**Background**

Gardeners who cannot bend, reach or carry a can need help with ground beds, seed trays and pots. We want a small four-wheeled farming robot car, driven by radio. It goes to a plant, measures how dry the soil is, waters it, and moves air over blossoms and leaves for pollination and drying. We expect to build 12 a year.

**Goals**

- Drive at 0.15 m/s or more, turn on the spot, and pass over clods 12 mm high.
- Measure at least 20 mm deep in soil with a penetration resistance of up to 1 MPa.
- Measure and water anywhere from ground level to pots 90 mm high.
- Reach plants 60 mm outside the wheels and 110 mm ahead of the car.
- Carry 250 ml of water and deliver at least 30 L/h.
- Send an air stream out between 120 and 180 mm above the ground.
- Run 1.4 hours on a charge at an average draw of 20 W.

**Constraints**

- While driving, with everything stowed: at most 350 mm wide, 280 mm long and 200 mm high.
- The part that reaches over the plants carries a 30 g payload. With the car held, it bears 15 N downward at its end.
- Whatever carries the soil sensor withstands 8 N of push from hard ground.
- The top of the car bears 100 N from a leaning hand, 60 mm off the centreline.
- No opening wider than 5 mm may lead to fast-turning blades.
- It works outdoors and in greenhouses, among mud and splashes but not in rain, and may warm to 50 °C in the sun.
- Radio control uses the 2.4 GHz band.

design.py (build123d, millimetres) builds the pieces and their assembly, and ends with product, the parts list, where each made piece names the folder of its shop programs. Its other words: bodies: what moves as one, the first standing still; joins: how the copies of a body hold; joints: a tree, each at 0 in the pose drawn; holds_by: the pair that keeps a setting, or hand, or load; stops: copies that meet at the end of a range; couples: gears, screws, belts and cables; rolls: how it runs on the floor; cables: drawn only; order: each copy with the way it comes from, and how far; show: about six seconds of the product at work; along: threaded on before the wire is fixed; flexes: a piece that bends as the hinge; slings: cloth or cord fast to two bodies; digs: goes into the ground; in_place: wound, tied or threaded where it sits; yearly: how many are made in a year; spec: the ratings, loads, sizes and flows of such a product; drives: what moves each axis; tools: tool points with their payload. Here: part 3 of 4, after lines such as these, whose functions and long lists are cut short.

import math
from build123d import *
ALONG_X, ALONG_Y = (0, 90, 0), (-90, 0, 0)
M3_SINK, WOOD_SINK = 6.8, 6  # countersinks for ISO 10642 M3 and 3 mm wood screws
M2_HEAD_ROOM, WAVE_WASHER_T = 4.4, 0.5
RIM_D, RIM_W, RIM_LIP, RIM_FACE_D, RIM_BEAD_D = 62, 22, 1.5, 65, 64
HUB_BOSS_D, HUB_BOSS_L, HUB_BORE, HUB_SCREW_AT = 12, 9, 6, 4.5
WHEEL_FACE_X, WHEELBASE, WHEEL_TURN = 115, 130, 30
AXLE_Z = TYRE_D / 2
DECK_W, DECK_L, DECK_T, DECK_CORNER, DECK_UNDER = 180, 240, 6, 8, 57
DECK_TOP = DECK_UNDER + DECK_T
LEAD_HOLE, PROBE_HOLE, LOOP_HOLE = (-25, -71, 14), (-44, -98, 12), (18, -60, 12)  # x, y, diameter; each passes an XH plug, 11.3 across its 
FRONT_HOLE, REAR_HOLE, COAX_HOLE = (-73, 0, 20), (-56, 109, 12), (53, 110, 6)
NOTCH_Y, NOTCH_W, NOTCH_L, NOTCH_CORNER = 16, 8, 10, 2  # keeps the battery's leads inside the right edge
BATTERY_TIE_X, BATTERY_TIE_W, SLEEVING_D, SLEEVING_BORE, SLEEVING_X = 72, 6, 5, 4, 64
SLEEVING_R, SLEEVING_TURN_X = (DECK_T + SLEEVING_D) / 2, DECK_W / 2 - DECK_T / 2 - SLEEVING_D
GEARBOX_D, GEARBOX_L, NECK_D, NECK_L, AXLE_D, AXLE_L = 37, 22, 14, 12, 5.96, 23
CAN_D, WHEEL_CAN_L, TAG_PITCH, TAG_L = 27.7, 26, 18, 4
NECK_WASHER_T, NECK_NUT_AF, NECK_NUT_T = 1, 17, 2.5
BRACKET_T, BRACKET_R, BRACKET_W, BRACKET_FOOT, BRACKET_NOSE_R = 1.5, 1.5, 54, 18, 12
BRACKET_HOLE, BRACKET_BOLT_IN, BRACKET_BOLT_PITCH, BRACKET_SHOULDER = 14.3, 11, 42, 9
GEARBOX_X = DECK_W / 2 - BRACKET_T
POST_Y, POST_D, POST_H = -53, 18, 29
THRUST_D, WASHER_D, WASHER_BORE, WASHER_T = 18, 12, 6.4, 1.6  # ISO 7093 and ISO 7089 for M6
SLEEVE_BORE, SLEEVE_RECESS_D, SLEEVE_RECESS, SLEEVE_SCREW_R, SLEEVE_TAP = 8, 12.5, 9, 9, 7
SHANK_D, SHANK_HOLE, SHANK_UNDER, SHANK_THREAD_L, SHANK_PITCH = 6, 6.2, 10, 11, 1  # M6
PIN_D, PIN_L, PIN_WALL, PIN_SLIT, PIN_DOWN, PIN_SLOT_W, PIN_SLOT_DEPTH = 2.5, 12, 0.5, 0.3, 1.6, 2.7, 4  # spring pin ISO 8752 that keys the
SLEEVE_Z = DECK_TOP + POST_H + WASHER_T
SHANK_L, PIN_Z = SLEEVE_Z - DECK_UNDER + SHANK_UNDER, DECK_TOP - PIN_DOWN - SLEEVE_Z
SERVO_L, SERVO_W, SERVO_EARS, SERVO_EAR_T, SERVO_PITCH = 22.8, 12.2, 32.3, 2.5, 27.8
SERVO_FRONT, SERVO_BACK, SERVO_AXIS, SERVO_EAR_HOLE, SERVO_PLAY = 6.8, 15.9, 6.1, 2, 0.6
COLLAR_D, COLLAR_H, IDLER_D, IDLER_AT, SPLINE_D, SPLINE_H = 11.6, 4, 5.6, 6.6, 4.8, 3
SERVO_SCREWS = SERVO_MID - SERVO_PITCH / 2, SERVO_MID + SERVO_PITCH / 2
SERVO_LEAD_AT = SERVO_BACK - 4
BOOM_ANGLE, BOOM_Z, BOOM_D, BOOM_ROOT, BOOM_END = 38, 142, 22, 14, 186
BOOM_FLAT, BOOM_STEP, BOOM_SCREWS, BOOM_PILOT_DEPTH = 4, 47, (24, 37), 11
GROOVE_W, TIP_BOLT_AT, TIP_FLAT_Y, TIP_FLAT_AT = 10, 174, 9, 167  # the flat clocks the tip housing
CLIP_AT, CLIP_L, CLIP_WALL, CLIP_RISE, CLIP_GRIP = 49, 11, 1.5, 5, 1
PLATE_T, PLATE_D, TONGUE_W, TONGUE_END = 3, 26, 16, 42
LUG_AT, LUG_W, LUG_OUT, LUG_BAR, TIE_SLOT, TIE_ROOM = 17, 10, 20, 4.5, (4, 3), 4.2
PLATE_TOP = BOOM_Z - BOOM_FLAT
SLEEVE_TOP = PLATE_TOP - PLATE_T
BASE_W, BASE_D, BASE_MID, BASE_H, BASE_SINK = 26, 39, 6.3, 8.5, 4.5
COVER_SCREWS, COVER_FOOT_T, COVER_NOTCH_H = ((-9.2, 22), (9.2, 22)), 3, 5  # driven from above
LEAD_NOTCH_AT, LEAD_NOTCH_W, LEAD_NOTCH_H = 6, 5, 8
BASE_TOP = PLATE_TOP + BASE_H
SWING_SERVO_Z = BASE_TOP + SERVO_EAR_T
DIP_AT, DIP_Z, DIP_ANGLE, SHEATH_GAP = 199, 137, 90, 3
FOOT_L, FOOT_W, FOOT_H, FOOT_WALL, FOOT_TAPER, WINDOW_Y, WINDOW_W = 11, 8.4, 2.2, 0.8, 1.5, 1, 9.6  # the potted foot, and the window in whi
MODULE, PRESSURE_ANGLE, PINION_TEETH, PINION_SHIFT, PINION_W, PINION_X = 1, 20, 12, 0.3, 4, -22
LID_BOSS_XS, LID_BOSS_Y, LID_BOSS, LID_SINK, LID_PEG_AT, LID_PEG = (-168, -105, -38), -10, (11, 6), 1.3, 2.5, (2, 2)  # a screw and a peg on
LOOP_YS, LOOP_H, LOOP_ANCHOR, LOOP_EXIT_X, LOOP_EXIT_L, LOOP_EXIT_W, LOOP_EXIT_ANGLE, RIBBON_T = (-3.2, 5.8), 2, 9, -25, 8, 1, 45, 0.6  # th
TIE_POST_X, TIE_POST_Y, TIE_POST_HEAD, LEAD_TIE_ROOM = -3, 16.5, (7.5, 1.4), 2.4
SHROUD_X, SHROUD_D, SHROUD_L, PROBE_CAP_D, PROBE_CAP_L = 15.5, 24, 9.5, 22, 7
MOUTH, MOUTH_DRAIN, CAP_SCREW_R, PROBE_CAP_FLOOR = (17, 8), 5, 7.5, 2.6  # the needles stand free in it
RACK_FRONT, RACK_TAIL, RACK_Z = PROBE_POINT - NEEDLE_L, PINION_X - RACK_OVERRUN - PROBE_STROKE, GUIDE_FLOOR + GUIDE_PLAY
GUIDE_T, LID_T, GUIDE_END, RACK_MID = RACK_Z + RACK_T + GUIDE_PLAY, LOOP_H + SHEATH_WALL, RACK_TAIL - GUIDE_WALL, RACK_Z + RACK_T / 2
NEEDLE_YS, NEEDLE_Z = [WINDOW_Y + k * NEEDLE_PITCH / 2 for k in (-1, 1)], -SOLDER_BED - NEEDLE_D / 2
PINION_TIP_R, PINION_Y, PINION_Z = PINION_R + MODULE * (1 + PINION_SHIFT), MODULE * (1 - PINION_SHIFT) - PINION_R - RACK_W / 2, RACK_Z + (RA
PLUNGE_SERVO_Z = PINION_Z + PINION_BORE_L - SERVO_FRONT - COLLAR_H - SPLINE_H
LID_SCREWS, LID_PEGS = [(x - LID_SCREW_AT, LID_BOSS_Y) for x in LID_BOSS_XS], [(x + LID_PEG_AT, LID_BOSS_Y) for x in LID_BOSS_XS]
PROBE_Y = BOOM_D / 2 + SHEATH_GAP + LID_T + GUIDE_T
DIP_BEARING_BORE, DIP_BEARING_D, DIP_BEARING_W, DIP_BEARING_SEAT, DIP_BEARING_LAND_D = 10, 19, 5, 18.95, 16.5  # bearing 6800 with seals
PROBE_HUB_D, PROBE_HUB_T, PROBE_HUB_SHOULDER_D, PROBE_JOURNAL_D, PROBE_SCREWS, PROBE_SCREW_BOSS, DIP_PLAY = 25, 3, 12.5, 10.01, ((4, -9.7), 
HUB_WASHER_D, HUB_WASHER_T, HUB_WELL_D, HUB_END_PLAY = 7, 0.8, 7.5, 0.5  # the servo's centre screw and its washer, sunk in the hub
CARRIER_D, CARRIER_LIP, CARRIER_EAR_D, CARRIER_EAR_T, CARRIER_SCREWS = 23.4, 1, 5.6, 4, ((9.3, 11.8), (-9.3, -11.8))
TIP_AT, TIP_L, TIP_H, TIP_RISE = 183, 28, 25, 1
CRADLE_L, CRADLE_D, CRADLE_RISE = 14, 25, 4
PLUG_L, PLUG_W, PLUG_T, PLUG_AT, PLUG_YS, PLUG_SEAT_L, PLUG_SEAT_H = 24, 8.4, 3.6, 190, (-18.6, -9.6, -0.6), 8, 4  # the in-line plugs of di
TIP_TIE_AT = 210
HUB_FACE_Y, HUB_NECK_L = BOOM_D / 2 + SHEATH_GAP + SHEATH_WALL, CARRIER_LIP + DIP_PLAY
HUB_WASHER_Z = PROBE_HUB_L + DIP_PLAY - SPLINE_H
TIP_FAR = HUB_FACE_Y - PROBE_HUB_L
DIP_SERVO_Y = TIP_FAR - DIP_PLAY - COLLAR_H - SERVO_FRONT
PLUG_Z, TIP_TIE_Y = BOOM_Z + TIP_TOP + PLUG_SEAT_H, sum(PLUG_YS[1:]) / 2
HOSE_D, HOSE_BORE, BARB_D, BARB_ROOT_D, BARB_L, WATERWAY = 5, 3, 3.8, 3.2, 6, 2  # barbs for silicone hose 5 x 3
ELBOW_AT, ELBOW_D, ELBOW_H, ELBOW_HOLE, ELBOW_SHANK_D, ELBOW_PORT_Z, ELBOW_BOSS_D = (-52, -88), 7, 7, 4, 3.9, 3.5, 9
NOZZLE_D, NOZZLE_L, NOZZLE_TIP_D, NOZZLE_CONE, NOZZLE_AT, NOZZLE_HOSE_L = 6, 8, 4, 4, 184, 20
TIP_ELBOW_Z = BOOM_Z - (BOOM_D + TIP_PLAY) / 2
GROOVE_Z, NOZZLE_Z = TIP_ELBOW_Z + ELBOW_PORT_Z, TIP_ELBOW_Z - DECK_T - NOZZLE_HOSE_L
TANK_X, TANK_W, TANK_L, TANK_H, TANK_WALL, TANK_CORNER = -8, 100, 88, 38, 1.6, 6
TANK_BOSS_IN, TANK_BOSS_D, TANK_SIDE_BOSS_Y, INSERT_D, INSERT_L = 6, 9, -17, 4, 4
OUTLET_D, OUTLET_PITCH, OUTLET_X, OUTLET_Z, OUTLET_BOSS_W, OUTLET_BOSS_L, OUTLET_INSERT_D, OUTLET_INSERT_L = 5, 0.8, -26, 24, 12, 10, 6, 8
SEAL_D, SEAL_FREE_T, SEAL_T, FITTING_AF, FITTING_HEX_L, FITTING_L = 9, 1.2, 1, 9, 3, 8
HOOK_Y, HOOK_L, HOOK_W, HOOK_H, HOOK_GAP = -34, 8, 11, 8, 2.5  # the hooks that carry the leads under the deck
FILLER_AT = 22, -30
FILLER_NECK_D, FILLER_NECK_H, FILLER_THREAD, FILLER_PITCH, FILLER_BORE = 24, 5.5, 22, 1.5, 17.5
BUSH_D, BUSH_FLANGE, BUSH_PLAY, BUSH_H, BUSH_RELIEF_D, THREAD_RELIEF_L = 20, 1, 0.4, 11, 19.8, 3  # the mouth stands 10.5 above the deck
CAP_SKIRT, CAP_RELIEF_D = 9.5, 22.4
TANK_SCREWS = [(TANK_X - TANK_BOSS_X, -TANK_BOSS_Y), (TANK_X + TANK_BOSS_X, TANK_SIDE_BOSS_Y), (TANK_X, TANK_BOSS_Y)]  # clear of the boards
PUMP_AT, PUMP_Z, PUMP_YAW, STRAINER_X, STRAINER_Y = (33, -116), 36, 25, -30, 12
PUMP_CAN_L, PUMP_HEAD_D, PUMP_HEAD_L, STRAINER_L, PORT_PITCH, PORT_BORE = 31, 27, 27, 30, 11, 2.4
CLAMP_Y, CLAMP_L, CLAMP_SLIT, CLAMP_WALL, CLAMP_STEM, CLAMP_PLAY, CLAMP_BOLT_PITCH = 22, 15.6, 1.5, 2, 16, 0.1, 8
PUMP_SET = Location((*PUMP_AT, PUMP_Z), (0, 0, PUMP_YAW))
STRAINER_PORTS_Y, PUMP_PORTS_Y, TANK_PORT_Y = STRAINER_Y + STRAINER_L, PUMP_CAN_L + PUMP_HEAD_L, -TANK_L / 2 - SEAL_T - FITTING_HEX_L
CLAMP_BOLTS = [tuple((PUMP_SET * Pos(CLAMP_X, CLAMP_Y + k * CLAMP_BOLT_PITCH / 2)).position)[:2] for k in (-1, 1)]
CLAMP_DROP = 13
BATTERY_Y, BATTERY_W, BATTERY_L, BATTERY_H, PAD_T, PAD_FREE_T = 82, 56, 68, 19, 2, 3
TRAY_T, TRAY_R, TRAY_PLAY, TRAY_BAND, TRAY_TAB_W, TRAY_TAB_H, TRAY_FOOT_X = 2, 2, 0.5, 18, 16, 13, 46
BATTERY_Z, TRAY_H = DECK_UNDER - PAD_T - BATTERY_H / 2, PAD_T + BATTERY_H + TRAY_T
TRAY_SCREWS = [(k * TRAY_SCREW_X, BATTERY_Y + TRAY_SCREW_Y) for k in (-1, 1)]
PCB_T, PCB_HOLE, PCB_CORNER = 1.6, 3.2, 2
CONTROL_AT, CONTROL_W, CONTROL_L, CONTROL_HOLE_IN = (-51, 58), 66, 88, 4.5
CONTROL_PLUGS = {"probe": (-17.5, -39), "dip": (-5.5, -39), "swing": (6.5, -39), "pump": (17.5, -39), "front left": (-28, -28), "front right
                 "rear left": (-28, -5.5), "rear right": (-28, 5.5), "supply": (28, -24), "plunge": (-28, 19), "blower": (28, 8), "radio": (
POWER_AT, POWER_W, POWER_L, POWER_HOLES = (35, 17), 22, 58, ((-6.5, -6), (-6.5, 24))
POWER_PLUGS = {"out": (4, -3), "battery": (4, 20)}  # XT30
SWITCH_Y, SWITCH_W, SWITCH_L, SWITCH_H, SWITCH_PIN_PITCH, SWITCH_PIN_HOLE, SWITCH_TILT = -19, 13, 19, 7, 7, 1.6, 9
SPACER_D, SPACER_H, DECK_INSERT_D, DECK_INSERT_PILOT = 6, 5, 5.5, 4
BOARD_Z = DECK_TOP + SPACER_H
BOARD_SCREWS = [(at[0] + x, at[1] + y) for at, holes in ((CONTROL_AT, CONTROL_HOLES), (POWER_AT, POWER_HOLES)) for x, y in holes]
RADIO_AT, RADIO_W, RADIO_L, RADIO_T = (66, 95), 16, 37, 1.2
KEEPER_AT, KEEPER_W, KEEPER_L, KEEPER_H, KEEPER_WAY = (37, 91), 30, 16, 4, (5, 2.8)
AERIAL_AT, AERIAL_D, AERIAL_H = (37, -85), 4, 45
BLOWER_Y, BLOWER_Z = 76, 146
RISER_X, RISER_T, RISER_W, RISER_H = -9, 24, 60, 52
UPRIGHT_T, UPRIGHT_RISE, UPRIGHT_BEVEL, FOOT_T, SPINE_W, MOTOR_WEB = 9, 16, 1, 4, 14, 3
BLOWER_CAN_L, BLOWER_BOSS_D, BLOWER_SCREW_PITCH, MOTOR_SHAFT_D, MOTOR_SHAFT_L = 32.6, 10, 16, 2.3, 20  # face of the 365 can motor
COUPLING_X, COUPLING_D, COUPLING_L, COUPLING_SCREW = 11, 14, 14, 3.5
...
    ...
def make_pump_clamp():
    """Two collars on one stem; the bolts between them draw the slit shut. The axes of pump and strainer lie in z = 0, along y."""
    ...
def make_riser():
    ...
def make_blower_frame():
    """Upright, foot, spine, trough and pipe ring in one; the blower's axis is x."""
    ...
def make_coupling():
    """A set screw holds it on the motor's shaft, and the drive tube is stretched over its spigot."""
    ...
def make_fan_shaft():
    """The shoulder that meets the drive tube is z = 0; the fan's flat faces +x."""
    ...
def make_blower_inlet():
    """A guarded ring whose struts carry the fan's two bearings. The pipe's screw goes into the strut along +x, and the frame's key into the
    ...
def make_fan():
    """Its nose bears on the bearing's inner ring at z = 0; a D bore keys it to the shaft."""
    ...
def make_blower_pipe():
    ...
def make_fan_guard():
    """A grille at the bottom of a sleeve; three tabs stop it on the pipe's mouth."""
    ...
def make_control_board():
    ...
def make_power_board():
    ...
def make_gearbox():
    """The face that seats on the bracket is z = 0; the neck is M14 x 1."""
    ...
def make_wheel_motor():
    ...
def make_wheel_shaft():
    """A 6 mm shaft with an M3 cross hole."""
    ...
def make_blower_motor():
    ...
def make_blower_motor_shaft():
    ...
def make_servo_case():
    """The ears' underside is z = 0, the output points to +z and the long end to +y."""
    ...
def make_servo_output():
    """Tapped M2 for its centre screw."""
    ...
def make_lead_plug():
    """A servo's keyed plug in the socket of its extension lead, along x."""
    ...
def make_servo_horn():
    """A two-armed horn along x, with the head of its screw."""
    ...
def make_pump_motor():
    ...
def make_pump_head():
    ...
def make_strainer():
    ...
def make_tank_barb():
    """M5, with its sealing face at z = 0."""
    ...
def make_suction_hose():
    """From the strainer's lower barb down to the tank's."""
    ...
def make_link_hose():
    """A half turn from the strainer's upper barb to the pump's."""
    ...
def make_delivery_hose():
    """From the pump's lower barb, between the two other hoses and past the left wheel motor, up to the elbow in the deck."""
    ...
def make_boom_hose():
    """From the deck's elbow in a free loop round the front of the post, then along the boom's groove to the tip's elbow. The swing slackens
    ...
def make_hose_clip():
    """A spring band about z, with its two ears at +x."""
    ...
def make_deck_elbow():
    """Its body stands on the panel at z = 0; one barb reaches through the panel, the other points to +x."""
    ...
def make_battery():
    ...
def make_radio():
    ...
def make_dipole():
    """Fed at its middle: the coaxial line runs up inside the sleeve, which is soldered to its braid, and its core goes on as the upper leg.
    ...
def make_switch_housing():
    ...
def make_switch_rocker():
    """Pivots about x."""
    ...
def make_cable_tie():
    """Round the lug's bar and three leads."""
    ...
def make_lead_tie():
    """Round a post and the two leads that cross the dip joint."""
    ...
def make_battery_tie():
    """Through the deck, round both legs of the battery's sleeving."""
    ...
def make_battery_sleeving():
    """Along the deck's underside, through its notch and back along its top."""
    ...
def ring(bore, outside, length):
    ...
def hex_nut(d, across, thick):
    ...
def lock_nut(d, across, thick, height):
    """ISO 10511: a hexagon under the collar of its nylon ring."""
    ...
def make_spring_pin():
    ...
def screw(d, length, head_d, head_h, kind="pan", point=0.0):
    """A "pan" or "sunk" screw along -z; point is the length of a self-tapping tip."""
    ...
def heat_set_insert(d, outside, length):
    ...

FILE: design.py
def make_set_screw():
    with BuildPart() as piece:
        revolve(half_section((0, -5), (1.15, -5), (1.5, -4.65), (1.5, 0), (0, 0)), Axis.Z)
        with BuildSketch():
            RegularPolygon(0.75, 6, major_radius=False)
        extrude(amount=-2, mode=Mode.SUBTRACT)
    return piece.part


# Places
FLIP = Rot(180, 0, 0)
CORNERS = [Location((0, y * WHEELBASE / 2, 0), (0, 0, turn)) for y in (-1, 1) for turn in (180, 0)]  # +x points outward
WHEELS = ["front left", "front right", "rear left", "rear right"]
MOTORS = [corner * Location((GEARBOX_X, 0, AXLE_Z), ALONG_X) for corner in CORNERS]
SHAFTS = [motor * Rot(0, 0, -90 - WHEEL_TURN) for motor in MOTORS]
HUBS = [shaft * Pos(0, 0, WHEEL_FACE_X - GEARBOX_X) for shaft in SHAFTS]
BOOM = Location((0, POST_Y, 0), (0, 0, BOOM_ANGLE))
SWING_SERVO = BOOM * Location((0, 0, SWING_SERVO_Z), (0, 180, 0))
DIP_SERVO = BOOM * Location((DIP_AT, DIP_SERVO_Y, DIP_Z), ALONG_Y) * Rot(0, 0, 180)
PROBE = BOOM * Location((DIP_AT, PROBE_Y, DIP_Z), (90, 0, 0))
PROBE_LID, RACK, PINION = PROBE * Pos(0, 0, GUIDE_T), PROBE * Pos(0, 0, RACK_Z), PROBE * Pos(PINION_X, PINION_Y, PINION_Z)
PROBE_HUB, CARRIER = PROBE * Pos(0, 0, PROBE_Y - HUB_FACE_Y), PROBE * Pos(0, 0, PROBE_Y - TIP_FAR - DIP_BEARING_W - CARRIER_LIP)
PROBE_CAP = PROBE * Location(Plane.YZ.offset(SHROUD_X + SHROUD_L)) * Pos(0, RACK_MID)
PLUNGE_SERVO = PROBE * Location((PINION_X, PINION_Y, PLUNGE_SERVO_Z), (0, 0, -90))
LEAD_TIES = (PROBE * Location(Plane((TIE_POST_X - LUG_BAR / 2, TIE_POST_Y, PLATE_T), x_dir=(0, 1, 0), z_dir=(0, 0, -1))),
             BOOM * Pos(TIP_TIE_AT, TIP_TIE_Y - LUG_BAR / 2, PLUG_Z + EDGE - PLATE_T))
PUMP = PUMP_SET * Rot(*ALONG_Y)
OUTLET = Location((OUTLET_X, -TANK_L / 2, OUTLET_Z), (90, 0, 0))
ELBOWS = Pos(*ELBOW_AT, DECK_TOP), BOOM * Location((NOZZLE_AT, 0, TIP_ELBOW_Z), (0, 0, 180))
SWITCH = Pos(POWER_AT[0], POWER_AT[1] + SWITCH_Y, BOARD_Z + PCB_T)
ROCKER = SWITCH * Location((0, 0, SWITCH_H - 1.5), (-SWITCH_TILT, 0, 0))
NOZZLE = BOOM * Pos(NOZZLE_AT, 0, NOZZLE_Z)
CLIP_IN = BARB_L / 3  # a hose clip's middle, from the hose's end
HOSE_CLIPS = [PUMP * Pos(0, PORT_PITCH / 2, PUMP_PORTS_Y + CLIP_IN), ELBOWS[0] * Pos(0, 0, -DECK_T - CLIP_IN),
              ELBOWS[0] * Location((ELBOW_D / 2 + CLIP_IN, 0, ELBOW_PORT_Z), (0, -90, 0)), ELBOWS[1] * Location((ELBOW_D / 2 + CLIP_IN, 0, ELBOW_PORT_Z), (0, 90, 0)),
              ELBOWS[1] * Location((0, 0, -DECK_T - CLIP_IN), (0, 0, -90)), NOZZLE * Location((0, 0, CLIP_IN), (0, 0, 90))]


def blower(x, turn=180):
    """On the blower's axis at x, with z pointing downstream."""
    return Location((x, BLOWER_Y, BLOWER_Z), ALONG_X) * Rot(0, 0, turn)


def spot(place, x=0, y=0, z=0):
    """A point of that place, in the product's frame."""
    return [round(v, 3) for v in (place * Pos(x, y, z)).position]


def way(place, x=0, y=0, z=0):
    return [round(b - a, 3) for a, b in zip(spot(place), spot(place, x, y, z))]


if __name__ == "__main__":
    bracket, gearbox, wheel_motor, wheel_shaft = make_motor_bracket(), make_gearbox(), make_wheel_motor(), make_wheel_shaft()
    hub, tyre, servo, output = make_wheel_hub(), make_tyre(), make_servo_case(), make_servo_output()
    neck_washer, neck_nut, nut = ring(BRACKET_HOLE, 20, NECK_WASHER_T), hex_nut(NECK_D, NECK_NUT_AF, NECK_NUT_T), lock_nut(3, 5.5, 2.4, 4)
    spacer, set_screw, deck_insert = ring(PCB_HOLE, SPACER_D, SPACER_H), make_set_screw(), ring(3, DECK_INSERT_D, DECK_T)
    insert, lead_tie = heat_set_insert(3, INSERT_D, INSERT_L), make_lead_tie()
    tank_screw, deck_bolt, tip_bolt, clamp_bolt = (screw(3, length, 6.72, 1.86, "sunk") for length in (10, 12, 30, 45))
    boom_screw, riser_screw = (screw(3, length, WOOD_SINK, 1.5, "sunk", 3.6) for length in (12, 20))
    lid_screw, servo_screw, cover_screw = screw(2, 6, 3.8, 1.6, point=1.6), screw(2, 8, 3.8, 1.6, point=1.6), screw(2.2, 9.5, 4.2, 1.8, point=1.8)
    tray_screw, wheel_screw = (screw(3, length, 5.6, 2.4) for length in (8, 12))

    pinion_screw, fan_screw, probe_screw, sleeve_screw = (screw(2, length, 4, 1.6) for length in (5, 6, 10, 12))
    board_screw, elbow, hose_clip, needle, lead_plug = wheel_screw, make_deck_elbow(), make_hose_clip(), make_needle(), make_lead_plug()
    motor_screw, wave_washer = screw(2.5, 6, 5, 2.1), ring(3.2, 7, WAVE_WASHER_T)
    fan_end, bearings = FAN_X + FAN_NOSE_L + FAN_L, (blower(BEARING_X), blower(BEARING_X + BEARING_W))
    assembly = Compound(children=[
        Pos(0, 0, DECK_UNDER) * make_deck(),  # Deck-1
        *[corner * Pos(DECK_W / 2, 0, DECK_UNDER) * bracket for corner in CORNERS],  # Motor bracket
        *[Pos(x, y, DECK_TOP) * deck_bolt for x, y in BRACKET_BOLTS],  # Deck bolt
        *[Pos(x, y, DECK_UNDER - BRACKET_T) * FLIP * nut for x, y in BRACKET_BOLTS],  # Lock nut
        *[Pos(x, y, PUMP_Z - CLAMP_DROP) * FLIP * nut for x, y in CLAMP_BOLTS],  # Lock nut
        *[place * gearbox for place in MOTORS],  # Gearbox
        *[place * Location((0, 0, -GEARBOX_L), (0, 0, 90)) * wheel_motor for place in MOTORS],  # Wheel motor
        *[place * wheel_shaft for place in SHAFTS],  # Wheel shaft
        *[place * Pos(0, 0, BRACKET_T) * neck_washer for place in MOTORS],  # Neck washer
        *[place * Pos(0, 0, BRACKET_T + NECK_WASHER_T) * neck_nut for place in MOTORS],  # Neck nut
        *[place * hub for place in HUBS],  # Wheel hub
        *[place * Pos(0, 0, -RIM_W / 2) * tyre for place in HUBS],  # Tyre
        *[place * Location((HUB_BOSS_D / 2, 0, HUB_SCREW_AT), ALONG_X) * wheel_screw for place in HUBS],  # Wheel screw
        Pos(0, BATTERY_Y, BATTERY_Z) * make_battery(),  # Battery-1
        Pos(0, BATTERY_Y, DECK_UNDER - PAD_FREE_T) * make_battery_pad(),  # Battery pad-1
        Pos(0, BATTERY_Y, DECK_UNDER - TRAY_H) * make_battery_tray(),  # Battery tray-1
        *[Pos(x, y, DECK_UNDER - TRAY_T) * FLIP * wave_washer for x, y in TRAY_SCREWS],  # Wave washer
        *[Pos(x, y, DECK_UNDER - TRAY_T - WAVE_WASHER_T) * FLIP * tray_screw for x, y in TRAY_SCREWS],  # Tray screw
        Pos(0, 0, DECK_UNDER) * make_tank(),  # Tank-1
        *[Pos(x, y, DECK_UNDER) * insert for x, y in TANK_SCREWS],  # Insert
        *[Pos(x, y, DECK_TOP) * tank_screw for x, y in TANK_SCREWS],  # Tank screw
        Pos(*FILLER_AT, DECK_UNDER + FILLER_NECK_H) * make_filler_bush(),  # Filler bush-1
        Pos(*FILLER_AT, DECK_UNDER + FILLER_NECK_H + BUSH_H) * make_filler_cap(),  # Filler cap-1
        OUTLET * heat_set_insert(OUTLET_D, OUTLET_INSERT_D, OUTLET_INSERT_L),  # Outlet insert-1
        OUTLET * ring(OUTLET_D + 0.1, SEAL_D, SEAL_FREE_T),  # Sealing ring-1
        OUTLET * Pos(0, 0, SEAL_T) * make_tank_barb(),  # Tank barb-1
        PUMP_SET * Pos(0, CLAMP_Y, 0) * make_pump_clamp(),  # Pump clamp-1
        *[Pos(x, y, DECK_TOP) * clamp_bolt for x, y in CLAMP_BOLTS],  # Clamp bolt
        PUMP * make_pump_motor(),  # Pump motor-1
        PUMP * Pos(0, 0, PUMP_CAN_L) * make_pump_head(),  # Pump head-1
        PUMP * Pos(STRAINER_X, 0, STRAINER_Y) * make_strainer(),  # Strainer-1
        Location() * make_suction_hose(),  # Suction hose-1
        Location() * make_link_hose(),  # Link hose-1
        Location() * make_delivery_hose(),  # Delivery hose-1
        ELBOWS[0] * elbow,  # Deck elbow-1
        Location() * make_boom_hose(),  # Boom hose-1
        ELBOWS[1] * elbow,  # Tip elbow-1
        NOZZLE * ring(HOSE_BORE, HOSE_D, NOZZLE_HOSE_L),  # Nozzle hose-1
        *[place * hose_clip for place in HOSE_CLIPS],  # Hose clip
        Pos(*CONTROL_AT, BOARD_Z) * make_control_board(),  # Control board-1
        Pos(*POWER_AT, BOARD_Z) * make_power_board(),  # Power board-1
        SWITCH * make_switch_housing(),  # Main switch-1
        ROCKER * make_switch_rocker(),  # Switch rocker-1
        *[Pos(x, y, DECK_UNDER) * deck_insert for x, y in BOARD_SCREWS + TRAY_SCREWS],  # Deck insert
        *[Pos(x, y, DECK_TOP) * spacer for x, y in BOARD_SCREWS],  # Spacer
        *[Pos(x, y, BOARD_Z + PCB_T) * board_screw for x, y in BOARD_SCREWS],  # Board screw
        Pos(*RADIO_AT, DECK_TOP) * make_radio_pad(),  # Radio pad-1
        Pos(*RADIO_AT, DECK_TOP + PAD_T) * make_radio(),  # Radio-1
        Pos(*KEEPER_AT, DECK_TOP) * make_lead_keeper(),  # Lead keeper-1
        Pos(*AERIAL_AT, DECK_UNDER) * make_aerial(),  # Aerial-1
        Pos(*AERIAL_AT, DECK_UNDER) * make_dipole(),  # Dipole-1
        Location() * make_battery_sleeving(),  # Battery sleeving-1
        Location((BATTERY_TIE_X, NOTCH_Y + BATTERY_TIE_W / 2, DECK_TOP + SLEEVING_D), (180, 0, 0)) * make_battery_tie(),  # Battery tie-1
        Pos(0, POST_Y, DECK_TOP) * make_post(),  # Post-1
        Pos(0, POST_Y, DECK_TOP + POST_H) * ring(WASHER_BORE, THRUST_D, WASHER_T),  # Thrust washer-1
        Pos(0, POST_Y, DECK_UNDER - WASHER_T) * ring(WASHER_BORE, WASHER_D, WASHER_T),  # Spindle washer-1
        Pos(0, POST_Y, DECK_UNDER - WASHER_T) * FLIP * lock_nut(SHANK_D, 10, 5.2, 7),  # Spindle nut-1
        BOOM * Location((PIN_L / 2, 0, SLEEVE_Z + PIN_Z), ALONG_X) * make_spring_pin(),  # Spring pin-1
        BOOM * Pos(0, 0, SLEEVE_Z) * make_spindle(),  # Spindle-1
        BOOM * Pos(0, 0, SLEEVE_Z) * make_swivel_sleeve(),  # Swivel sleeve-1
        BOOM * Pos(0, 0, SLEEVE_TOP) * make_boom_plate(),  # Boom plate-1
        BOOM * Pos(0, 0, PLATE_TOP) * make_head_base(),  # Head base-1
        BOOM * Pos(0, 0, BASE_TOP) * make_head_cover(),  # Head cover-1
        *[BOOM * Pos(k * SLEEVE_SCREW_R, 0, BASE_TOP - BASE_SINK) * sleeve_screw for k in (-1, 1)],  # Sleeve screw
        *[BOOM * Pos(x, y, BASE_TOP + COVER_FOOT_T) * cover_screw for x, y in COVER_SCREWS],  # Cover screw
        *[place * servo for place in (SWING_SERVO, DIP_SERVO)],  # Servo case
        *[place * output for place in (SWING_SERVO, DIP_SERVO * Rot(0, 0, 180))],  # Servo output
        SWING_SERVO * make_servo_horn(),  # Servo horn-1
        *[SWING_SERVO * Pos(0, y, 0) * FLIP * servo_screw for y in SERVO_SCREWS],  # Servo screw
        *[DIP_SERVO * Pos(0, y, SERVO_EAR_T) * servo_screw for y in SERVO_SCREWS],  # Servo screw
        *[PLUNGE_SERVO * Pos(0, y, 0) * FLIP * servo_screw for y in SERVO_SCREWS],  # Servo screw
        BOOM * Pos(0, 0, BOOM_Z) * make_boom(),  # Boom-1
        *[BOOM * Pos(x, 0, SLEEVE_TOP) * FLIP * boom_screw for x in BOOM_SCREWS],  # Boom screw
        BOOM * Location((CLIP_AT, 0, BOOM_Z), (90, 90, 0)) * make_boom_clip(),  # Boom clip-1
        BOOM * Pos(LUG_AT, -LUG_OUT, SLEEVE_TOP) * make_cable_tie(),  # Cable tie-1
        BOOM * Pos(TIP_AT, 0, BOOM_Z) * make_tip_housing(),  # Tip housing-1
        BOOM * Location((TIP_BOLT_AT, CRADLE_D / 2, BOOM_Z), ALONG_Y) * tip_bolt,  # Tip bolt-1
        BOOM * Location((TIP_BOLT_AT, -CRADLE_D / 2, BOOM_Z), (90, 0, 0)) * nut,  # Lock nut-11
        *[BOOM * Pos(PLUG_AT, y, PLUG_Z) * lead_plug for y in PLUG_YS],  # Lead plug
        *[place * lead_tie for place in LEAD_TIES],  # Lead tie
        CARRIER * make_bearing_carrier(),  # Bearing carrier-1
        *[CARRIER * Pos(x, y, CARRIER_LIP + DIP_BEARING_W - CARRIER_EAR_T) * FLIP * cover_screw for x, y in CARRIER_SCREWS],  # Carrier screw
        CARRIER * Pos(0, 0, CARRIER_LIP) * ring(13.3, DIP_BEARING_D, DIP_BEARING_W),  # Dip bearing outer ring-1
        CARRIER * Pos(0, 0, CARRIER_LIP) * ring(DIP_BEARING_BORE, 12.9, DIP_BEARING_W),  # Dip bearing inner ring-1
        PROBE_HUB * make_probe_hub(),  # Probe hub-1
        PROBE_HUB * Pos(0, 0, HUB_WASHER_Z) * FLIP * ring(2.2, HUB_WASHER_D, HUB_WASHER_T),  # Hub washer-1
        PROBE_HUB * Pos(0, 0, HUB_WASHER_Z - HUB_WASHER_T) * FLIP * pinion_screw,  # Hub screw-1
        PROBE * make_probe_guide(),  # Probe guide-1
        PLUNGE_SERVO * servo,  # Plunge servo case-1
        PLUNGE_SERVO * Rot(0, 0, 90) * output,  # Plunge servo output-1
        PINION * make_pinion(),  # Pinion-1
        PINION * Pos(0, 0, PINION_W) * pinion_screw,  # Pinion screw-1
        RACK * make_probe_board(),  # Probe board-1
        *[RACK * Pos(0, y, 0) * needle for y in NEEDLE_YS],  # Needle
        RACK * Pos(RACK_FRONT, WINDOW_Y, 0) * make_probe_foot(),  # Probe foot-1
        PROBE_LID * make_probe_lid(),  # Probe lid-1
        *[PROBE_LID * Pos(x, y, LID_T - LID_SINK) * lid_screw for x, y in LID_SCREWS],  # Lid screw
        PROBE_CAP * make_probe_cap(),  # Probe cap-1
        *[PROBE_CAP * Pos(0, k * CAP_SCREW_R, PROBE_CAP_FLOOR) * servo_screw for k in (-1, 1)],  # Cap screw
        *[PROBE * Pos(x, y, -PROBE_SCREW_BOSS) * FLIP * probe_screw for x, y in PROBE_SCREWS],  # Probe screw
        NOZZLE * make_nozzle(),  # Nozzle-1
        Pos(RISER_X + RISER_T / 2, BLOWER_Y, DECK_TOP) * make_riser(),  # Riser-1
        *[Pos(x, y, DECK_UNDER) * FLIP * riser_screw for x, y in RISER_SCREWS],  # Riser screw
        *[Pos(x, y, RISER_TOP + FOOT_T) * riser_screw for x, y in RISER_SCREWS],  # Riser screw
        Pos(0, BLOWER_Y, BLOWER_Z) * make_blower_frame(),  # Blower frame-1
        blower(MOTOR_X, 90) * make_blower_motor(),  # Blower motor-1
        blower(MOTOR_X) * make_blower_motor_shaft(),  # Blower motor shaft-1
        *[blower(MOTOR_X + MOTOR_WEB) * Pos(0, k * BLOWER_SCREW_PITCH / 2, 0) * motor_screw for k in (-1, 1)],  # Motor screw
        blower(COUPLING_X) * make_coupling(),  # Coupling-1
        blower(COUPLING_X + COUPLING_SCREW) * Location((MOTOR_SHAFT_D / 2 + 5, 0, 0), ALONG_X) * set_screw,  # Set screw-1
        blower(COUPLING_X + COUPLING_L) * ring(DRIVE_TUBE_BORE, DRIVE_TUBE_D, DRIVE_TUBE_L),  # Drive tube-1
        blower(SHAFT_X) * make_fan_shaft(),  # Fan shaft-1
        blower(INLET_X, 90) * make_blower_inlet(),  # Blower inlet-1
        *[place * ring(7.3, BEARING_D, BEARING_W) for place in bearings],  # Bearing outer ring
        *[place * ring(BEARING_BORE, 6.9, BEARING_W) for place in bearings],  # Bearing inner ring
        blower(FAN_X) * make_fan(),  # Fan-1
        blower(fan_end) * ring(2.2, 7, 0.8),  # Fan washer-1
        blower(fan_end + 0.8) * fan_screw,  # Fan screw-1
        blower(RING_X, 90) * make_blower_pipe(),  # Blower pipe-1
        blower(GUARD_X, 90) * make_fan_guard(),  # Fan guard-1
        blower(RING_X, 90) * Location((RING_D / 2, 0, RING_L / 2), ALONG_X) * cover_screw,  # Guard screw-1
    ])


def made(folder, material, finish, **more):
    return {"folder": folder, "material": material, "finish": finish, **more}


def bought(name, material, finish, grams, *threads, **more):
    return {"bought": name, "material": material, "finish": finish, "grams": grams, **({"threads": list(threads)} if threads else {}), **more}


def thread(male, d, pitch, start, end):
    return {"male": male, "d": d, "pitch": pitch, "from": list(start), "to": list(end)}


def copies(piece, *numbers):
    return [f"{piece}-{n}" for n in numbers]


def put(names, side, travel=30, **more):
    return {"put": [names] if isinstance(names, str) else names, "from": list(side), "travel": travel, **more}


def cable(d, finish, *stretches, cores=1, ribbon=None):
    """Cores side by side on a smooth run through stretches of (body, place, points); a point's 4th to 6th numbers set its heading. A ribbon starts with its width that way."""
    points = [(body, Vector(*spot(place, *p[:3])), Vector(*way(place, *p[3:])) if p[3:] else None) for body, place, ps in stretches for p in ps]
    runs, side, last, lay = [[] for _ in range(cores)], None, None, d / 2 / math.sin(math.pi / cores) if cores > 1 else 0
    for k, (body, at, heading) in enumerate(points):
        before, after = at - points[max(k - 1, 0)][1], points[min(k + 1, len(points) - 1)][1] - at
        heading = (heading or (before * after.length ** 2 + after * before.length ** 2 if before.length and after.length else before + after)).normalized()
        side, last = (side - (last + heading) * side.dot(heading) / (1 + last.dot(heading)) if k else Vector(*ribbon) if ribbon else heading.cross(Vector(1, 2, 3))).normalized(), heading
        for n, run in enumerate(runs):
            core = at + (side * d * (n - (cores - 1) / 2) if ribbon else side.rotate(Axis((0, 0, 0), heading), 360 * n / cores) * lay)
            run.append([body, [round(v, 2) for v in core], [round(v, 3) for v in heading]])
    return [{"d": d, "finish": finish, "through": run} for run in runs]


def fixed(*points):
    return "chassis", Location(), points


def on_boom(*points):
    return "boom", BOOM, points


def through(hole, dx, dy, heading):
    """Two points that take a lead through a hole in the deck, up (1) or down (-1)."""
    return [(hole[0] + dx, hole[1] + dy, z, 0, 0, heading) for z in (DECK_UNDER + 1, DECK_TOP - 1)[::heading]]


def into(board, place, dx=0, dy=0):
    """The last two points of a lead that comes down into a plug."""
    return [(board[0] + place[0] + dx, board[1] + place[1] + dy, z, 0, 0, -1) for z in (PLUG_TOP, BOARD_Z + PCB_T)]


def arch(hole, dx, dy, name, pin):
    """Up through a hole in the deck and over into a plug of the control board; pin is the lead's offset in that plug."""
    up, down = through(hole, dx, dy, 1), into(CONTROL_AT, CONTROL_PLUGS[name], *pin)
    (x0, y0), (x1, y1) = up[0][:2], down[0][:2]
    crown = (x0 + x1) / 2, (y0 + y1) / 2, PLUG_TOP + min(math.hypot(x1 - x0, y1 - y0) / 2, ARCH_H), x1 - x0, y1 - y0, 0
    return [*up, (x0, y0, PLUG_TOP, 0, 0, 1), crown, *down]


def loom(lane, name, pin=(0, 0)):
    """The ten front leads run side by side through the tank's left hook, then up to their plugs."""
    across, down = (lane % 3 - 1, lane // 3 - 1) if lane < 9 else (2, -1)
    x, z, dx, dy = LOOM_X - across * LOOM_PITCH, LOOM_Z - down * LOOM_PITCH, (0.5 - across) * 2 * LOOM_PITCH, down * 2 * LOOM_PITCH
    return [*[(x, HOOK_Y + k * (HOOK_L / 2 + 2), z, 0, 1, 0) for k in (-1, 1)], (FRONT_HOLE[0] + dx, FRONT_HOLE[1] + dy - 11, z - 6, 0, 1, 0), *arch(FRONT_HOLE, dx, dy, name, pin)]


def wheel_tag(side, axle, pole):
    return side * (GEARBOX_X - GEARBOX_L - WHEEL_CAN_L - TAG_L + 1), axle * WHEELBASE / 2 + pole * TAG_PITCH / 2, AXLE_Z


def motor_wires(pole, finish):
    """One pole of the four wheel motors and of the pump."""
    k, pin = (pole + 1) // 2, pole * XH_PITCH / 2
    left, right = [(*wheel_tag(side, 1, pole), -side * 0.3, 0.5 + k, k - 1) for side in (-1, 1)]
    runs = ([(*wheel_tag(-1, -1, pole), 0, 0, 1), (-38, -60 + 7 * pole, 49), (-51, -51 + pole, 52), *loom(8 - k, "front left", (0, pin))],
            [(*wheel_tag(1, -1, pole), 0, 0, 1), (35, -67 + 5 * pole, 47), (20, -67 + pole, 52, -1, 0, 0), (-25, -60 + pole, 51), (-51, -53 + pole, 53), *loom(5 - k, "front right", (0, pin))],
            [left, (-35.5, 69 + 11 * k, 28 + 6 * k), (-41, 94 + pole, 35 + k), (-51, 107 + pole, 46), *arch(REAR_HOLE, -2, 1.5 * pole, "rear left", (0, pin))],
            [right, (35.5, 69 + 11 * k, 28 + 6 * k), (24, 97 + pole, 30, -1, 0.1, 0), (-28, 102 + pole, 31), (-48, 109 + pole, 43), *arch(REAR_HOLE, 1.5, 1.5 * pole, "rear right", (0, pin))],
            [(*spot(PUMP_SET, pole * PORT_PITCH / 2, -1.5, 7), -0.5, 0, 1), (18, PUMP_AT[1] - 2, 53 + pole), (-6, PUMP_AT[1] + 1, 53 + pole), (-30, -88, 53 + pole),
             (-54, -60, 53 + pole), *loom(6 - 3 * k, "pump", (pin, 0))])
    return [wire for points in runs for wire in cable(WIRE_D, finish, fixed(*points))]


def battery_wire(pole):
    """From the pack through the sleeving, which is tied to the deck above and below, to the power board."""
    y, middle = NOTCH_Y + pole * (POWER_WIRE_D + 0.1) / 2, DECK_UNDER + DECK_T / 2
    turn = [(SLEEVING_TURN_X + SLEEVING_R * math.sin(a), y, middle - SLEEVING_R * math.cos(a), math.cos(a), 0, math.sin(a)) for a in (k * math.pi / 4 for k in range(5))]
    return cable(POWER_WIRE_D, DARK, fixed((BATTERY_W / 2 - 1, 53 + pole, BATTERY_Z, 1, -0.1, 0), (45 + pole, 45 + pole, 47), (51 + pole, 27 + pole / 2, 50), (SLEEVING_X - 1, y, middle - SLEEVING_R, 1, 0, 0), *turn,
                                           (SLEEVING_X - 1, y, middle + SLEEVING_R, -1, 0, 0), (55, 22 + 1.5 * pole, 76), (47, 31 + 2.5 * pole, 86), *into(POWER_AT, POWER_PLUGS["battery"], 0, pole * XT30_PITCH / 2)))


def supply_wire(pole, finish, *points):
    """From the power board to the control board."""
    pin = pole * XT30_PITCH / 2
    return cable(POWER_WIRE_D, finish, fixed((*into(POWER_AT, POWER_PLUGS["out"], 0, pin)[1][:3], 0, 0, 1), *points, *into(CONTROL_AT, CONTROL_PLUGS["supply"], 0, pin)))


def descent(k):
    """From the inner end of in-line plug k down the cradle's near side, behind the bolt's nut."""
    x = 168 - 2.4 * k
    return [plug_end(k, -1), (x + 3, PLUG_YS[k] / 2 - 7, 157.5), (x, -15, 146, 0, 0, -1), (x, -14, 135), (x, -8, 127.5)]


def groove(level):
    """A lead from its plug into the groove, back beside the hose, one above the other, and through the tie."""
    y, z, tie = -GROOVE_LEAD_Y, GROOVE_Z + 0.7 + level * 1.15, LUG_BAR / 2 + level * LUG_BAR / 4 - LUG_OUT
    return [*descent((1 - level) // 2), (164.7 + 1.2 * level, y - 0.3, 131.3 + 0.8 * level), (157 + level, y, z, -1, 0, 0), (CLIP_AT, y, z, -1, 0, 0),
            (42, level - 6.5, 132 + level), (35, level - 12, 132.5), (28, level - 17, 137), (LUG_AT + 4, tie, TIE_Z, -1, 0, 0), (LUG_AT - 2, tie, TIE_Z, -1, 0, 0)]


def far_groove():
    """The third lead passes under the hose to its other side, and crosses back over it to the tie."""
    tie = LUG_BAR / 2 - LUG_OUT
    return [*descent(2), (165, -1, 126.5), (164.5, GROOVE_LEAD_Y, 131), *[(x, GROOVE_LEAD_Y, GROOVE_Z + 1.5, -1, 0, 0) for x in (156, CLIP_AT + 4)],
            (42, GROOVE_LEAD_Y, 133.5), (30, -2, 133.6), (27, -13, 135), (LUG_AT + 4, tie, TIE_Z + 1.9, -1, 0, 0), (LUG_AT - 2, tie, TIE_Z + 1.9, -1, 0, 0)]


def plug_end(k, side):
    """Where a lead meets the outer (1) or inner (-1) end of an in-line plug, on its way to the deck."""
    return PLUG_AT + side * PLUG_L / 2, PLUG_YS[k], PLUG_Z + PLUG_T / 2, -1, 0, 0

def dip_loop(k):
    """The lead of plug k from the guide's tie to the housing's. Its loop stands above the nose and ahead of the upright sheath, where nothing sweeps."""
    side = 3 - 2 * k
    x, y, z = TIE_POST_X + side * LUG_BAR / 4, TIP_TIE_Y - side * LUG_BAR / 4, PLUG_Z + EDGE + LEAD_TIE_ROOM / 2
    return (("probe", PROBE, [(x, TIE_POST_Y + dy, -LEAD_TIE_ROOM / 2, 0, 1, 0) for dy in (-3, 4)]),
            on_boom((220 + 1.2 * side, 9, 165 - 0.8 * side, 0.3, -1, 0), *[(TIP_TIE_AT + dx, y, z, -1, 0, 0) for dx in (3.5, -2)], plug_end(k, 1)))


def rolling_loop():
    """The probe's ribbon as the rack is drawn in: from its potted joints round a half turn, and along the lid's chamber to the way out. The turn rolls along at half the rack's speed."""
    (low, high), z, radius, slant = LOOP_YS, GUIDE_T + LOOP_H / 2, (LOOP_YS[1] - LOOP_YS[0]) / 2, math.radians(LOOP_EXIT_ANGLE)
    turn, out = RACK_TAIL + RIBBON_T + radius, (math.cos(slant), math.sin(slant), 0)
    return (("rack", PROBE, [(RACK_TAIL + LOOP_ANCHOR, low, z, -1, 0, 0), (turn, low, z, -1, 0, 0), (turn - radius, low + radius, z, 0, 1, 0), (turn, high, z, 1, 0, 0)]),
            ("probe", PROBE, [(LOOP_EXIT_X - 1, high, z, 1, 0, 0), *[(LOOP_EXIT_X + run * out[0], high + run * out[1], z, *out) for run in (1, LOOP_EXIT_L - 1)], (-16, 12.5, 2), (-12, 10.5, -3), (-4.5, 10, -3.8)]))


OUTWARD, ACROSS, NEARWARD, PUMP_REAR = way(BOOM, x=1), way(BOOM, y=1), way(BOOM, y=-1), way(PUMP_SET, y=1)
WIRE_D, POWER_WIRE_D, CORE_D, COAX_D = 1.3, 1.8, 1, 1.1
XH_PITCH, XT30_PITCH, PLUG_TOP, ARCH_H = 2.5, 5, BOARD_Z + 12, 12
LOOM_X, LOOM_Z, LOOM_PITCH = -62.5, 53, 2
GROOVE_LEAD_Y, TIE_Z = 3.7, PLATE_TOP + 1.2
BLOWER_TAG_X = MOTOR_X - BLOWER_CAN_L - TAG_L + 1
RED, YELLOW, WHITE, BLUE, DARK = "#a5221a plastic", "#d9b04c plastic", "#d8cdc8 plastic", "#8fb4c8 plastic", "black rubber"
CABLES = [
    # Supply
    *battery_wire(-1), *battery_wire(1),
    *supply_wire(-1, YELLOW, (39, 8, 86), (39, -7, 104), (38, 0, 121), (35, 18, 121), (24, 32, 104), (-8, 32, 92)),
    *supply_wire(1, DARK, (39, 16.5, PLUG_TOP, 0, 0, 1), (28, 21, 90), (-11, 34, 90)),
    # Wheel motors, pump and blower
    *motor_wires(1, RED), *motor_wires(-1, DARK),
    *cable(POWER_WIRE_D, RED, fixed((BLOWER_TAG_X, BLOWER_Y - TAG_PITCH / 2, BLOWER_Z, -1, 0, 0.8), (-56, 68, 156), (-72, 68, 150), (-79, 68, 135), (-70, 68, 119), (-52, 67, 109), (-29, 65, 95),
                                    *into(CONTROL_AT, CONTROL_PLUGS["blower"], 0, -XH_PITCH / 2))),
    *cable(POWER_WIRE_D, DARK, fixed((BLOWER_TAG_X, BLOWER_Y + TAG_PITCH / 2, BLOWER_Z, -0.4, 0, -1), (-39, 83, 125), (-26, 70, 96), *into(CONTROL_AT, CONTROL_PLUGS["blower"], 0, XH_PITCH / 2))),
    # Swing, dip and plunge servos and the probe; their loops over the deck give the swing its slack
    *cable(CORE_D, WHITE, on_boom((0, -SERVO_AXIS, SWING_SERVO_Z + SERVO_LEAD_AT, 0.7, -0.5, -0.6), (5, -8.6, 155.5), (LEAD_NOTCH_AT, -12, 151), (5, -17, 145)),
           fixed((-33, -80, 102, -0.6, -0.7, -0.3), (-46, -96, 95), (-50, -109, 87), (-41, -122, 71), (-26, -121, 68), (-10, -108, 71), (0, -97, 80), (12, -82, 90), (17, -68, 87),
                 *through(LOOP_HOLE, 0, 0, -1), (10, -61, 53, -1, 0, 0), (-25, -56, 54), (-50, -50, 55), *loom(0, "swing")), cores=3),
    *cable(CORE_D, DARK, on_boom((DIP_AT, DIP_SERVO_Y - SERVO_LEAD_AT, DIP_Z - SERVO_AXIS, 1, 0, -0.9), (204, -17.4, 129.2, 1, 0, 0), *[(207.4, -17.4, z, 0, 0, 1) for z in (133, 156)], plug_end(0, 1)), cores=3),
    *cable(CORE_D, WHITE, on_boom(*groove(1), (10, -17.5, 138.8), (5, -21, 133)),
           fixed((-22, -73, 100, -0.4, 0.1, -1), (-25, -71, 78), *through(LEAD_HOLE, 0, -2, -1), (-33, -67, 51, -1, 0.5, 0), (-52, -56, 55), *loom(1, "dip")), cores=3),
    *cable(CORE_D, DARK, ("probe", PROBE, [(PINION_X - SERVO_AXIS, PINION_Y, PLUNGE_SERVO_Z - SERVO_LEAD_AT, -1, 0.7, 0), (-30, -6, -21, 0, 1, 0.2), (-22, 0, -17), (-10, 5, -9), (-5, 9.5, -3)]), *dip_loop(2), cores=3),
    *cable(CORE_D, DARK, on_boom(*far_groove(), (8, -20, 138)),
           fixed((-14, -76, 112, -0.6, 0.1, -1), (-23, -69, 80), *through(LEAD_HOLE, 2, 2, -1), (-32, -63, 50, -1, 0.5, 0), (-55, -55, 55), *loom(9, "plunge")), cores=3),
    *cable(RIBBON_T, DARK, *rolling_loop(), *dip_loop(1), cores=3, ribbon=ACROSS),
    *cable(CORE_D, BLUE, on_boom(*groove(-1), (9, -20.5, 137.5), (3, -24, 130)),
           fixed((-6, -84, 93, -1, -0.3, -0.6), (-30, -94, 80), (-41, -97, 72), *through(PROBE_HOLE, 0, 0, -1), (-52, -96, 50, -1, 0.3, 0), (-61, -84, 52), (-63, -64, 53), *loom(2, "probe")), cores=3),
    # Radio, and the dipole's coaxial line
    *cable(CORE_D, DARK, fixed((RADIO_AT[0], RADIO_AT[1] - RADIO_L / 2, DECK_TOP + 4.7, 0, -1, 0), (52, 63, 65.5, -1, 0, 0), *[(KEEPER_AT[0], y, DECK_TOP + 1.4, 0, 1, 0) for y in (78, 100)],
                               (26, 112, 65, -1, 0, 0), (-8, 111, 72), (-20, 98, 88), *into(CONTROL_AT, CONTROL_PLUGS["radio"])), cores=4),
    *cable(COAX_D, DARK, fixed((RADIO_AT[0], RADIO_AT[1] + RADIO_L / 2 - 3, DECK_TOP + 4.5, -1, 0, 0), (58, 110, 67.5, -1, 0, 0), *through(COAX_HOLE, 0, 0, -1), (53, 104, 53, 0, -1, 0),
                               (52, 50, 55), (48, 18, 55), (46.5, HOOK_Y, 53, 0, -1, 0), (47, -66, 53), (40, -79, 51), (*AERIAL_AT, DECK_UNDER, 0, 0, 1))),
]

GEAR_MOTOR = "centre-shaft gear motor 37 mm, 12 V, 60 rpm, 0.15 N m, 1.1 A stall"
SERVO = "micro servo 13 g, 180 deg, 5 V, 0.18 N m, 0.7 A stall, with double horn"
BLOWER_MOTOR = "small brushed DC motor 365, 12 V, 9500 rpm, 2.2 A stall, shaft 2.3 x 20"
PLUNGE_SERVO_UNIT = "micro bus servo 20 g, multi-turn with magnetic encoder and torque limit, 5 V, 0.36 N m, 1 A stall, 90 rpm"
WHEEL = "hobby robot wheel 70 x 22, moulded hub with rubber tyre, bore 6"
ELBOW = "push-through hose elbow for hose 3 mm, for a 4 mm hole in a 6 mm panel"
WATER_PUMP = "self-priming diaphragm pump 370, 27 x 58, 12 V 4 W, 90 L/h"
MAIN_SWITCH = "PCB rocker switch 19 x 13, 1-pole, 10 A 24 V"
TIE = "cable tie 2.5 x 100, nylon, 80 N"
AMBER, BLACK, TEAL, BROWN = "#b9782a plastic", "#232226 plastic", "#1f5f78 plastic", "#6f3420 paint"
CROSS_HOLE = WHEEL_FACE_X + HUB_SCREW_AT - GEARBOX_X
SPLINE_THREAD = thread(False, 2, 0.4, (0, 0, SERVO_FRONT + COLLAR_H + SPLINE_H), (0, 0, SERVO_FRONT + COLLAR_H + SPLINE_H - 5))
ABOVE, BELOW, RIGHT, LEFT, FRONT, REAR = (0, 0, 1), (0, 0, -1), (1, 0, 0), (-1, 0, 0), (0, -1, 0), (0, 1, 0)
SIDES = [LEFT, RIGHT, LEFT, RIGHT]

product = {
    "name": "Four-wheeled farming robot car",
    "yearly": 12,
    "pieces": {
        "Deck": made("deck", "plywood", "mahogany"),  # the colour of its tinted varnish
        "Motor bracket": made("motor_bracket", "steel DC01", "zinc steel"),
        "Battery tray": made("battery_tray", "aluminium 5052-H32", "aluminium"),
        "Battery pad": made("battery_pad", "foam", "grey foam"),
        "Tank": made("tank", "PA12", "#d8d4c8 paint"),
        "Filler bush": made("filler_bush", "brass C360", "brass", threads=[thread(True, FILLER_THREAD, FILLER_PITCH, (0, 0, BUSH_H), (0, 0, BUSH_FLANGE + THREAD_RELIEF_L))]),
        "Filler cap": made("filler_cap", "acetal (POM)", AMBER, threads=[thread(False, FILLER_THREAD, FILLER_PITCH, (0, 0, -CAP_SKIRT), (0, 0, -THREAD_RELIEF_L))]),
        "Pump clamp": made("pump_clamp", "PETG", "#a89f80 plastic"),
        "Control board": made("control_board", "FR4", "#5c1c18 solder mask"),
        "Power board": made("power_board", "FR4", "#bf9350 solder mask"),
        "Radio pad": made("radio_pad", "foam", "grey foam"),
        "Lead keeper": made("lead_keeper", "PETG", "#c49c68 plastic"),
        "Aerial": made("aerial", "PVC", "#c4b4a2 plastic"),
        "Post": made("post", "beech", "teak"),  # the colour of its tinted oil
        "Spindle": made("spindle", "stainless steel 303", "stainless steel", threads=[thread(True, SHANK_D, SHANK_PITCH, (0, 0, -SHANK_L), (0, 0, SHANK_THREAD_L - SHANK_L))]),
        "Swivel sleeve": made("swivel_sleeve", "acetal (POM)", BLACK),
        "Boom plate": made("boom_plate", "aluminium 6061-T6", "aluminium"),
        "Head base": made("head_base", "PETG", AMBER),
        "Head cover": made("head_cover", "PA12", AMBER),
        "Boom": made("boom", "pine", "pine"),
        "Boom clip": made("boom_clip", "PETG", "#33261a plastic", flexible=True),
        "Tip housing": made("tip_housing", "PA12", BLACK),
        "Bearing carrier": made("bearing_carrier", "PA12", BLACK),
        "Probe hub": made("probe_hub", "aluminium 6061-T6", "aluminium"),
        "Probe guide": made("probe_guide", "PA12", TEAL),
        "Probe lid": made("probe_lid", "PA12", TEAL),
        "Probe cap": made("probe_cap", "PA12", "#1f7a56 plastic"),
        "Probe foot": made("probe_foot", "PA12", BLACK),
        "Pinion": made("pinion", "brass C360", "brass"),
        "Needle": made("needle", "stainless spring steel 301", "nickel"),
        "Probe board": made("probe_board", "FR4", "black solder mask"),
        "Nozzle": made("nozzle", "acetal (POM)", BLACK),
        "Riser": made("riser", "pine", BROWN),
        "Blower frame": made("blower_frame", "PA12", BLACK),
        "Coupling": made("coupling", "brass C360", "brass"),
        "Fan shaft": made("fan_shaft", "aluminium 6061-T6", "#1e1e20 anodised"),
        "Blower inlet": made("blower_inlet", "PA12", "white plastic"),
        "Fan": made("fan", "PA12", BLACK),
        "Blower pipe": made("blower_pipe", "PVC", "#98969a plastic"),
        "Fan guard": made("fan_guard", "PA12", BLACK),
        "Wheel hub": bought(WHEEL, "abs", "white plastic", 18),
        "Tyre": bought(WHEEL, "rubber NR", "black rubber", 16),
        "Gearbox": bought(GEAR_MOTOR, "acetal", "#dedacb plastic", 38, thread(True, NECK_D, 1, (0, 0, 1), (0, 0, NECK_L))),
        "Wheel motor": bought(GEAR_MOTOR, "steel", "zinc steel", 45),
        "Wheel shaft": bought(GEAR_MOTOR, "steel", "steel", 9, thread(False, 3, 0.5, (AXLE_D / 2, 0, CROSS_HOLE), (-AXLE_D / 2, 0, CROSS_HOLE))),
        "Neck washer": bought("toothed panel washer for a 14 mm neck, 20 x 1", "steel", "zinc steel", 1.2),
        "Neck nut": bought("thin panel nut M14x1, hexagon 17, 2.5 thick, brass", "brass", "nickel", 2.26, thread(False, NECK_D, 1, (0, 0, 0), (0, 0, NECK_NUT_T))),
        "Servo case": bought(SERVO, "pa6, glass-filled", "black plastic", 12.7),
        "Servo output": bought(SERVO, "brass", "brass", 0.7, SPLINE_THREAD),
        "Servo horn": bought(SERVO, "pom", "white plastic", 0.3),  # cut back before fitting, and drawn as one with its screw
        "Plunge servo case": bought(PLUNGE_SERVO_UNIT, "pa6, glass-filled", "black plastic", 19.3),
        "Plunge servo output": bought(PLUNGE_SERVO_UNIT, "steel", "steel", 0.7, SPLINE_THREAD),
        "Lead plug": bought("servo extension connector, 3-way keyed plug and socket, 3 A", "pa66", "#b9b6b0 plastic", 0.9),
        "Blower motor": bought(BLOWER_MOTOR, "steel", "nickel", 55, *[thread(False, 2.5, 0.45, (k * BLOWER_SCREW_PITCH / 2, 0, 0), (k * BLOWER_SCREW_PITCH / 2, 0, -4)) for k in (-1, 1)]),
        "Blower motor shaft": bought(BLOWER_MOTOR, "steel", "steel", 1),
        "Pump motor": bought(WATER_PUMP, "steel", "zinc steel", 45),
        "Pump head": bought(WATER_PUMP, "abs", "white plastic", 17),
        "Strainer": bought("water strainer 20 x 30, 50 mesh, two barbs for hose 3 mm", "pp", "#c9bf98 plastic", 6),
        "Tank barb": bought("hose barb M5 x 8 for hose 3 mm, hexagon 9, brass", "brass", "brass", 2.9, thread(True, OUTLET_D, OUTLET_PITCH, (0, 0, -OUTLET_PITCH), (0, 0, -FITTING_L))),
        "Suction hose": bought("silicone hose 5 x 3, 46 long", "silicone", "white silicone", 0.7, tube=HOSE_D),
        "Link hose": bought("silicone hose 5 x 3, 75 long", "silicone", "white silicone", 1.1, tube=HOSE_D),
        "Delivery hose": bought("silicone hose 5 x 3, 101 long", "silicone", "white silicone", 1.5, tube=HOSE_D),
        "Boom hose": bought("silicone hose 5 x 3, 271 long", "silicone", "black silicone", 3.9, tube=HOSE_D),
        "Nozzle hose": bought("silicone hose 5 x 3, 20 long", "silicone", "black silicone", 0.3, tube=HOSE_D),
        "Drive tube": bought("silicone tube 7 x 4, 27 long", "silicone", "black silicone", 0.8),
        "Hose clip": bought("spring band hose clip 5 mm, 2.5 wide, stainless", "stainless spring steel 301", "stainless steel", 0.15, flexible=True),
        "Deck elbow": bought(ELBOW, "pa6", "black nylon", 0.4),
        "Tip elbow": bought(ELBOW, "pa6", "black nylon", 0.4),
        "Sealing ring": bought("flat seal M5, 9 x 1.2, EPDM", "rubber EPDM", "black rubber", 0.06),
        "Battery": bought("lithium-ion battery 3S 18650, 11.1 V 2.6 Ah, with 10 A protection board and thermistor", "steel", "blue plastic", 145),
        "Radio": bought("serial radio module 2.4 GHz, 5 V 0.2 W, U.FL socket", "FR4", "#4d6238 solder mask", 3.5),
        "Dipole": bought("half-wave sleeve dipole 2.4 GHz, 50 ohm, 2.4 x 50, on coaxial line 1.13 with U.FL plug", "brass", "brass", 0.6),
        "Main switch": bought(MAIN_SWITCH, "pa66", "#c08a38 plastic", 2.2),
        "Switch rocker": bought(MAIN_SWITCH, "pa66", "#c8a060 plastic", 0.8),
        "Cable tie": bought(TIE, "pa66", "natural white nylon", 0.3, flexible=True),
        "Lead tie": bought(TIE, "pa66", "black nylon", 0.2, flexible=True),
        "Battery tie": bought(TIE, "pa66", "black nylon", 0.3, flexible=True),
        "Battery sleeving": bought("silicone sleeving 5 x 4, 53 long", "silicone", "black silicone", 0.4),
        "Deck insert": bought("self-tapping insert for wood M3, 5.5 x 6, brass", "brass", "brass", 0.6,
                              thread(True, DECK_INSERT_D, -1.6, (0, 0, DECK_T), (0, 0, 0)), thread(False, 3, 0.5, (0, 0, DECK_T), (0, 0, 0))),
        "Spacer": bought("round spacer M3 x 5, bore 3.2, outside 6, nylon", "pa6", "black nylon", 0.115),
        "Thrust washer": bought("large or penny washer ISO7093 M6, 18 x 1.6, zinc steel", "mild steel", "zinc steel", 2.79),
        "Spring pin": bought("slotted spring pin ISO 8752 2.5 x 12, heavy duty, 4.38 kN", "spring steel", "oiled spring steel", 0.274),
        "Fan washer": bought("large washer M2, 7 x 0.8, zinc steel", "steel", "zinc steel", 0.2),
        "Hub washer": bought("large washer M2, 7 x 0.8, zinc steel", "steel", "zinc steel", 0.2),
        "Bearing outer ring": {"bought": "BEARING 685"},
        "Bearing inner ring": {"bought": "BEARING 685"},
        "Dip bearing outer ring": {"bought": "BEARING 6800"},
        "Dip bearing inner ring": {"bought": "BEARING 6800"},
        "Deck bolt": {"bought": "ISO10642 M3x12", "finish": "blackened steel"},
        "Tank screw": {"bought": "ISO10642 M3x10", "finish": "blackened steel"},
        "Clamp bolt": {"bought": "ISO10642 M3x45", "finish": "blackened steel"},
        "Lock nut": {"bought": "ISO10511 M3"},
        "Spindle washer": {"bought": "ISO7089 M6"},
        "Spindle nut": {"bought": "ISO7040 M6"},
        "Outlet insert": {"bought": "INSERT M5x8"},
        "Insert": {"bought": "INSERT M3x4"},
        "Wheel screw": {"bought": "ISO7045 M3x12", "finish": "blackened steel"},
        "Board screw": {"bought": "ISO7045 M3x12", "finish": "blackened steel"},
        "Wave washer": {"bought": "DIN137 M3"},
        "Tray screw": {"bought": "ISO7045 M3x8"},
        "Sleeve screw": {"bought": "ISO7045 M2x12"},
        "Cover screw": {"bought": "TAPPING 2.2x9.5"},
        "Servo screw": {"bought": "TAPPING 2x8"},
        "Guard screw": {"bought": "TAPPING 2.2x9.5"},
        "Carrier screw": {"bought": "TAPPING 2.2x9.5"},
        "Lid screw": {"bought": "TAPPING 2x6"},
        "Cap screw": {"bought": "TAPPING 2x8"},
        "Pinion screw": {"bought": "ISO7045 M2x5"},
        "Hub screw": {"bought": "ISO7045 M2x5"},
        "Probe screw": {"bought": "ISO7045 M2x10"},
        "Boom screw": {"bought": "WOOD 3x12"},
        "Riser screw": {"bought": "WOOD 3x20"},
        "Tip bolt": {"bought": "ISO10642 M3x30", "finish": "blackened steel"},
        "Motor screw": {"bought": "ISO7045 M2.5x6"},
        "Set screw": {"bought": "ISO4026 M3x5"},
        "Fan screw": {"bought": "ISO7045 M2x6"},
    },
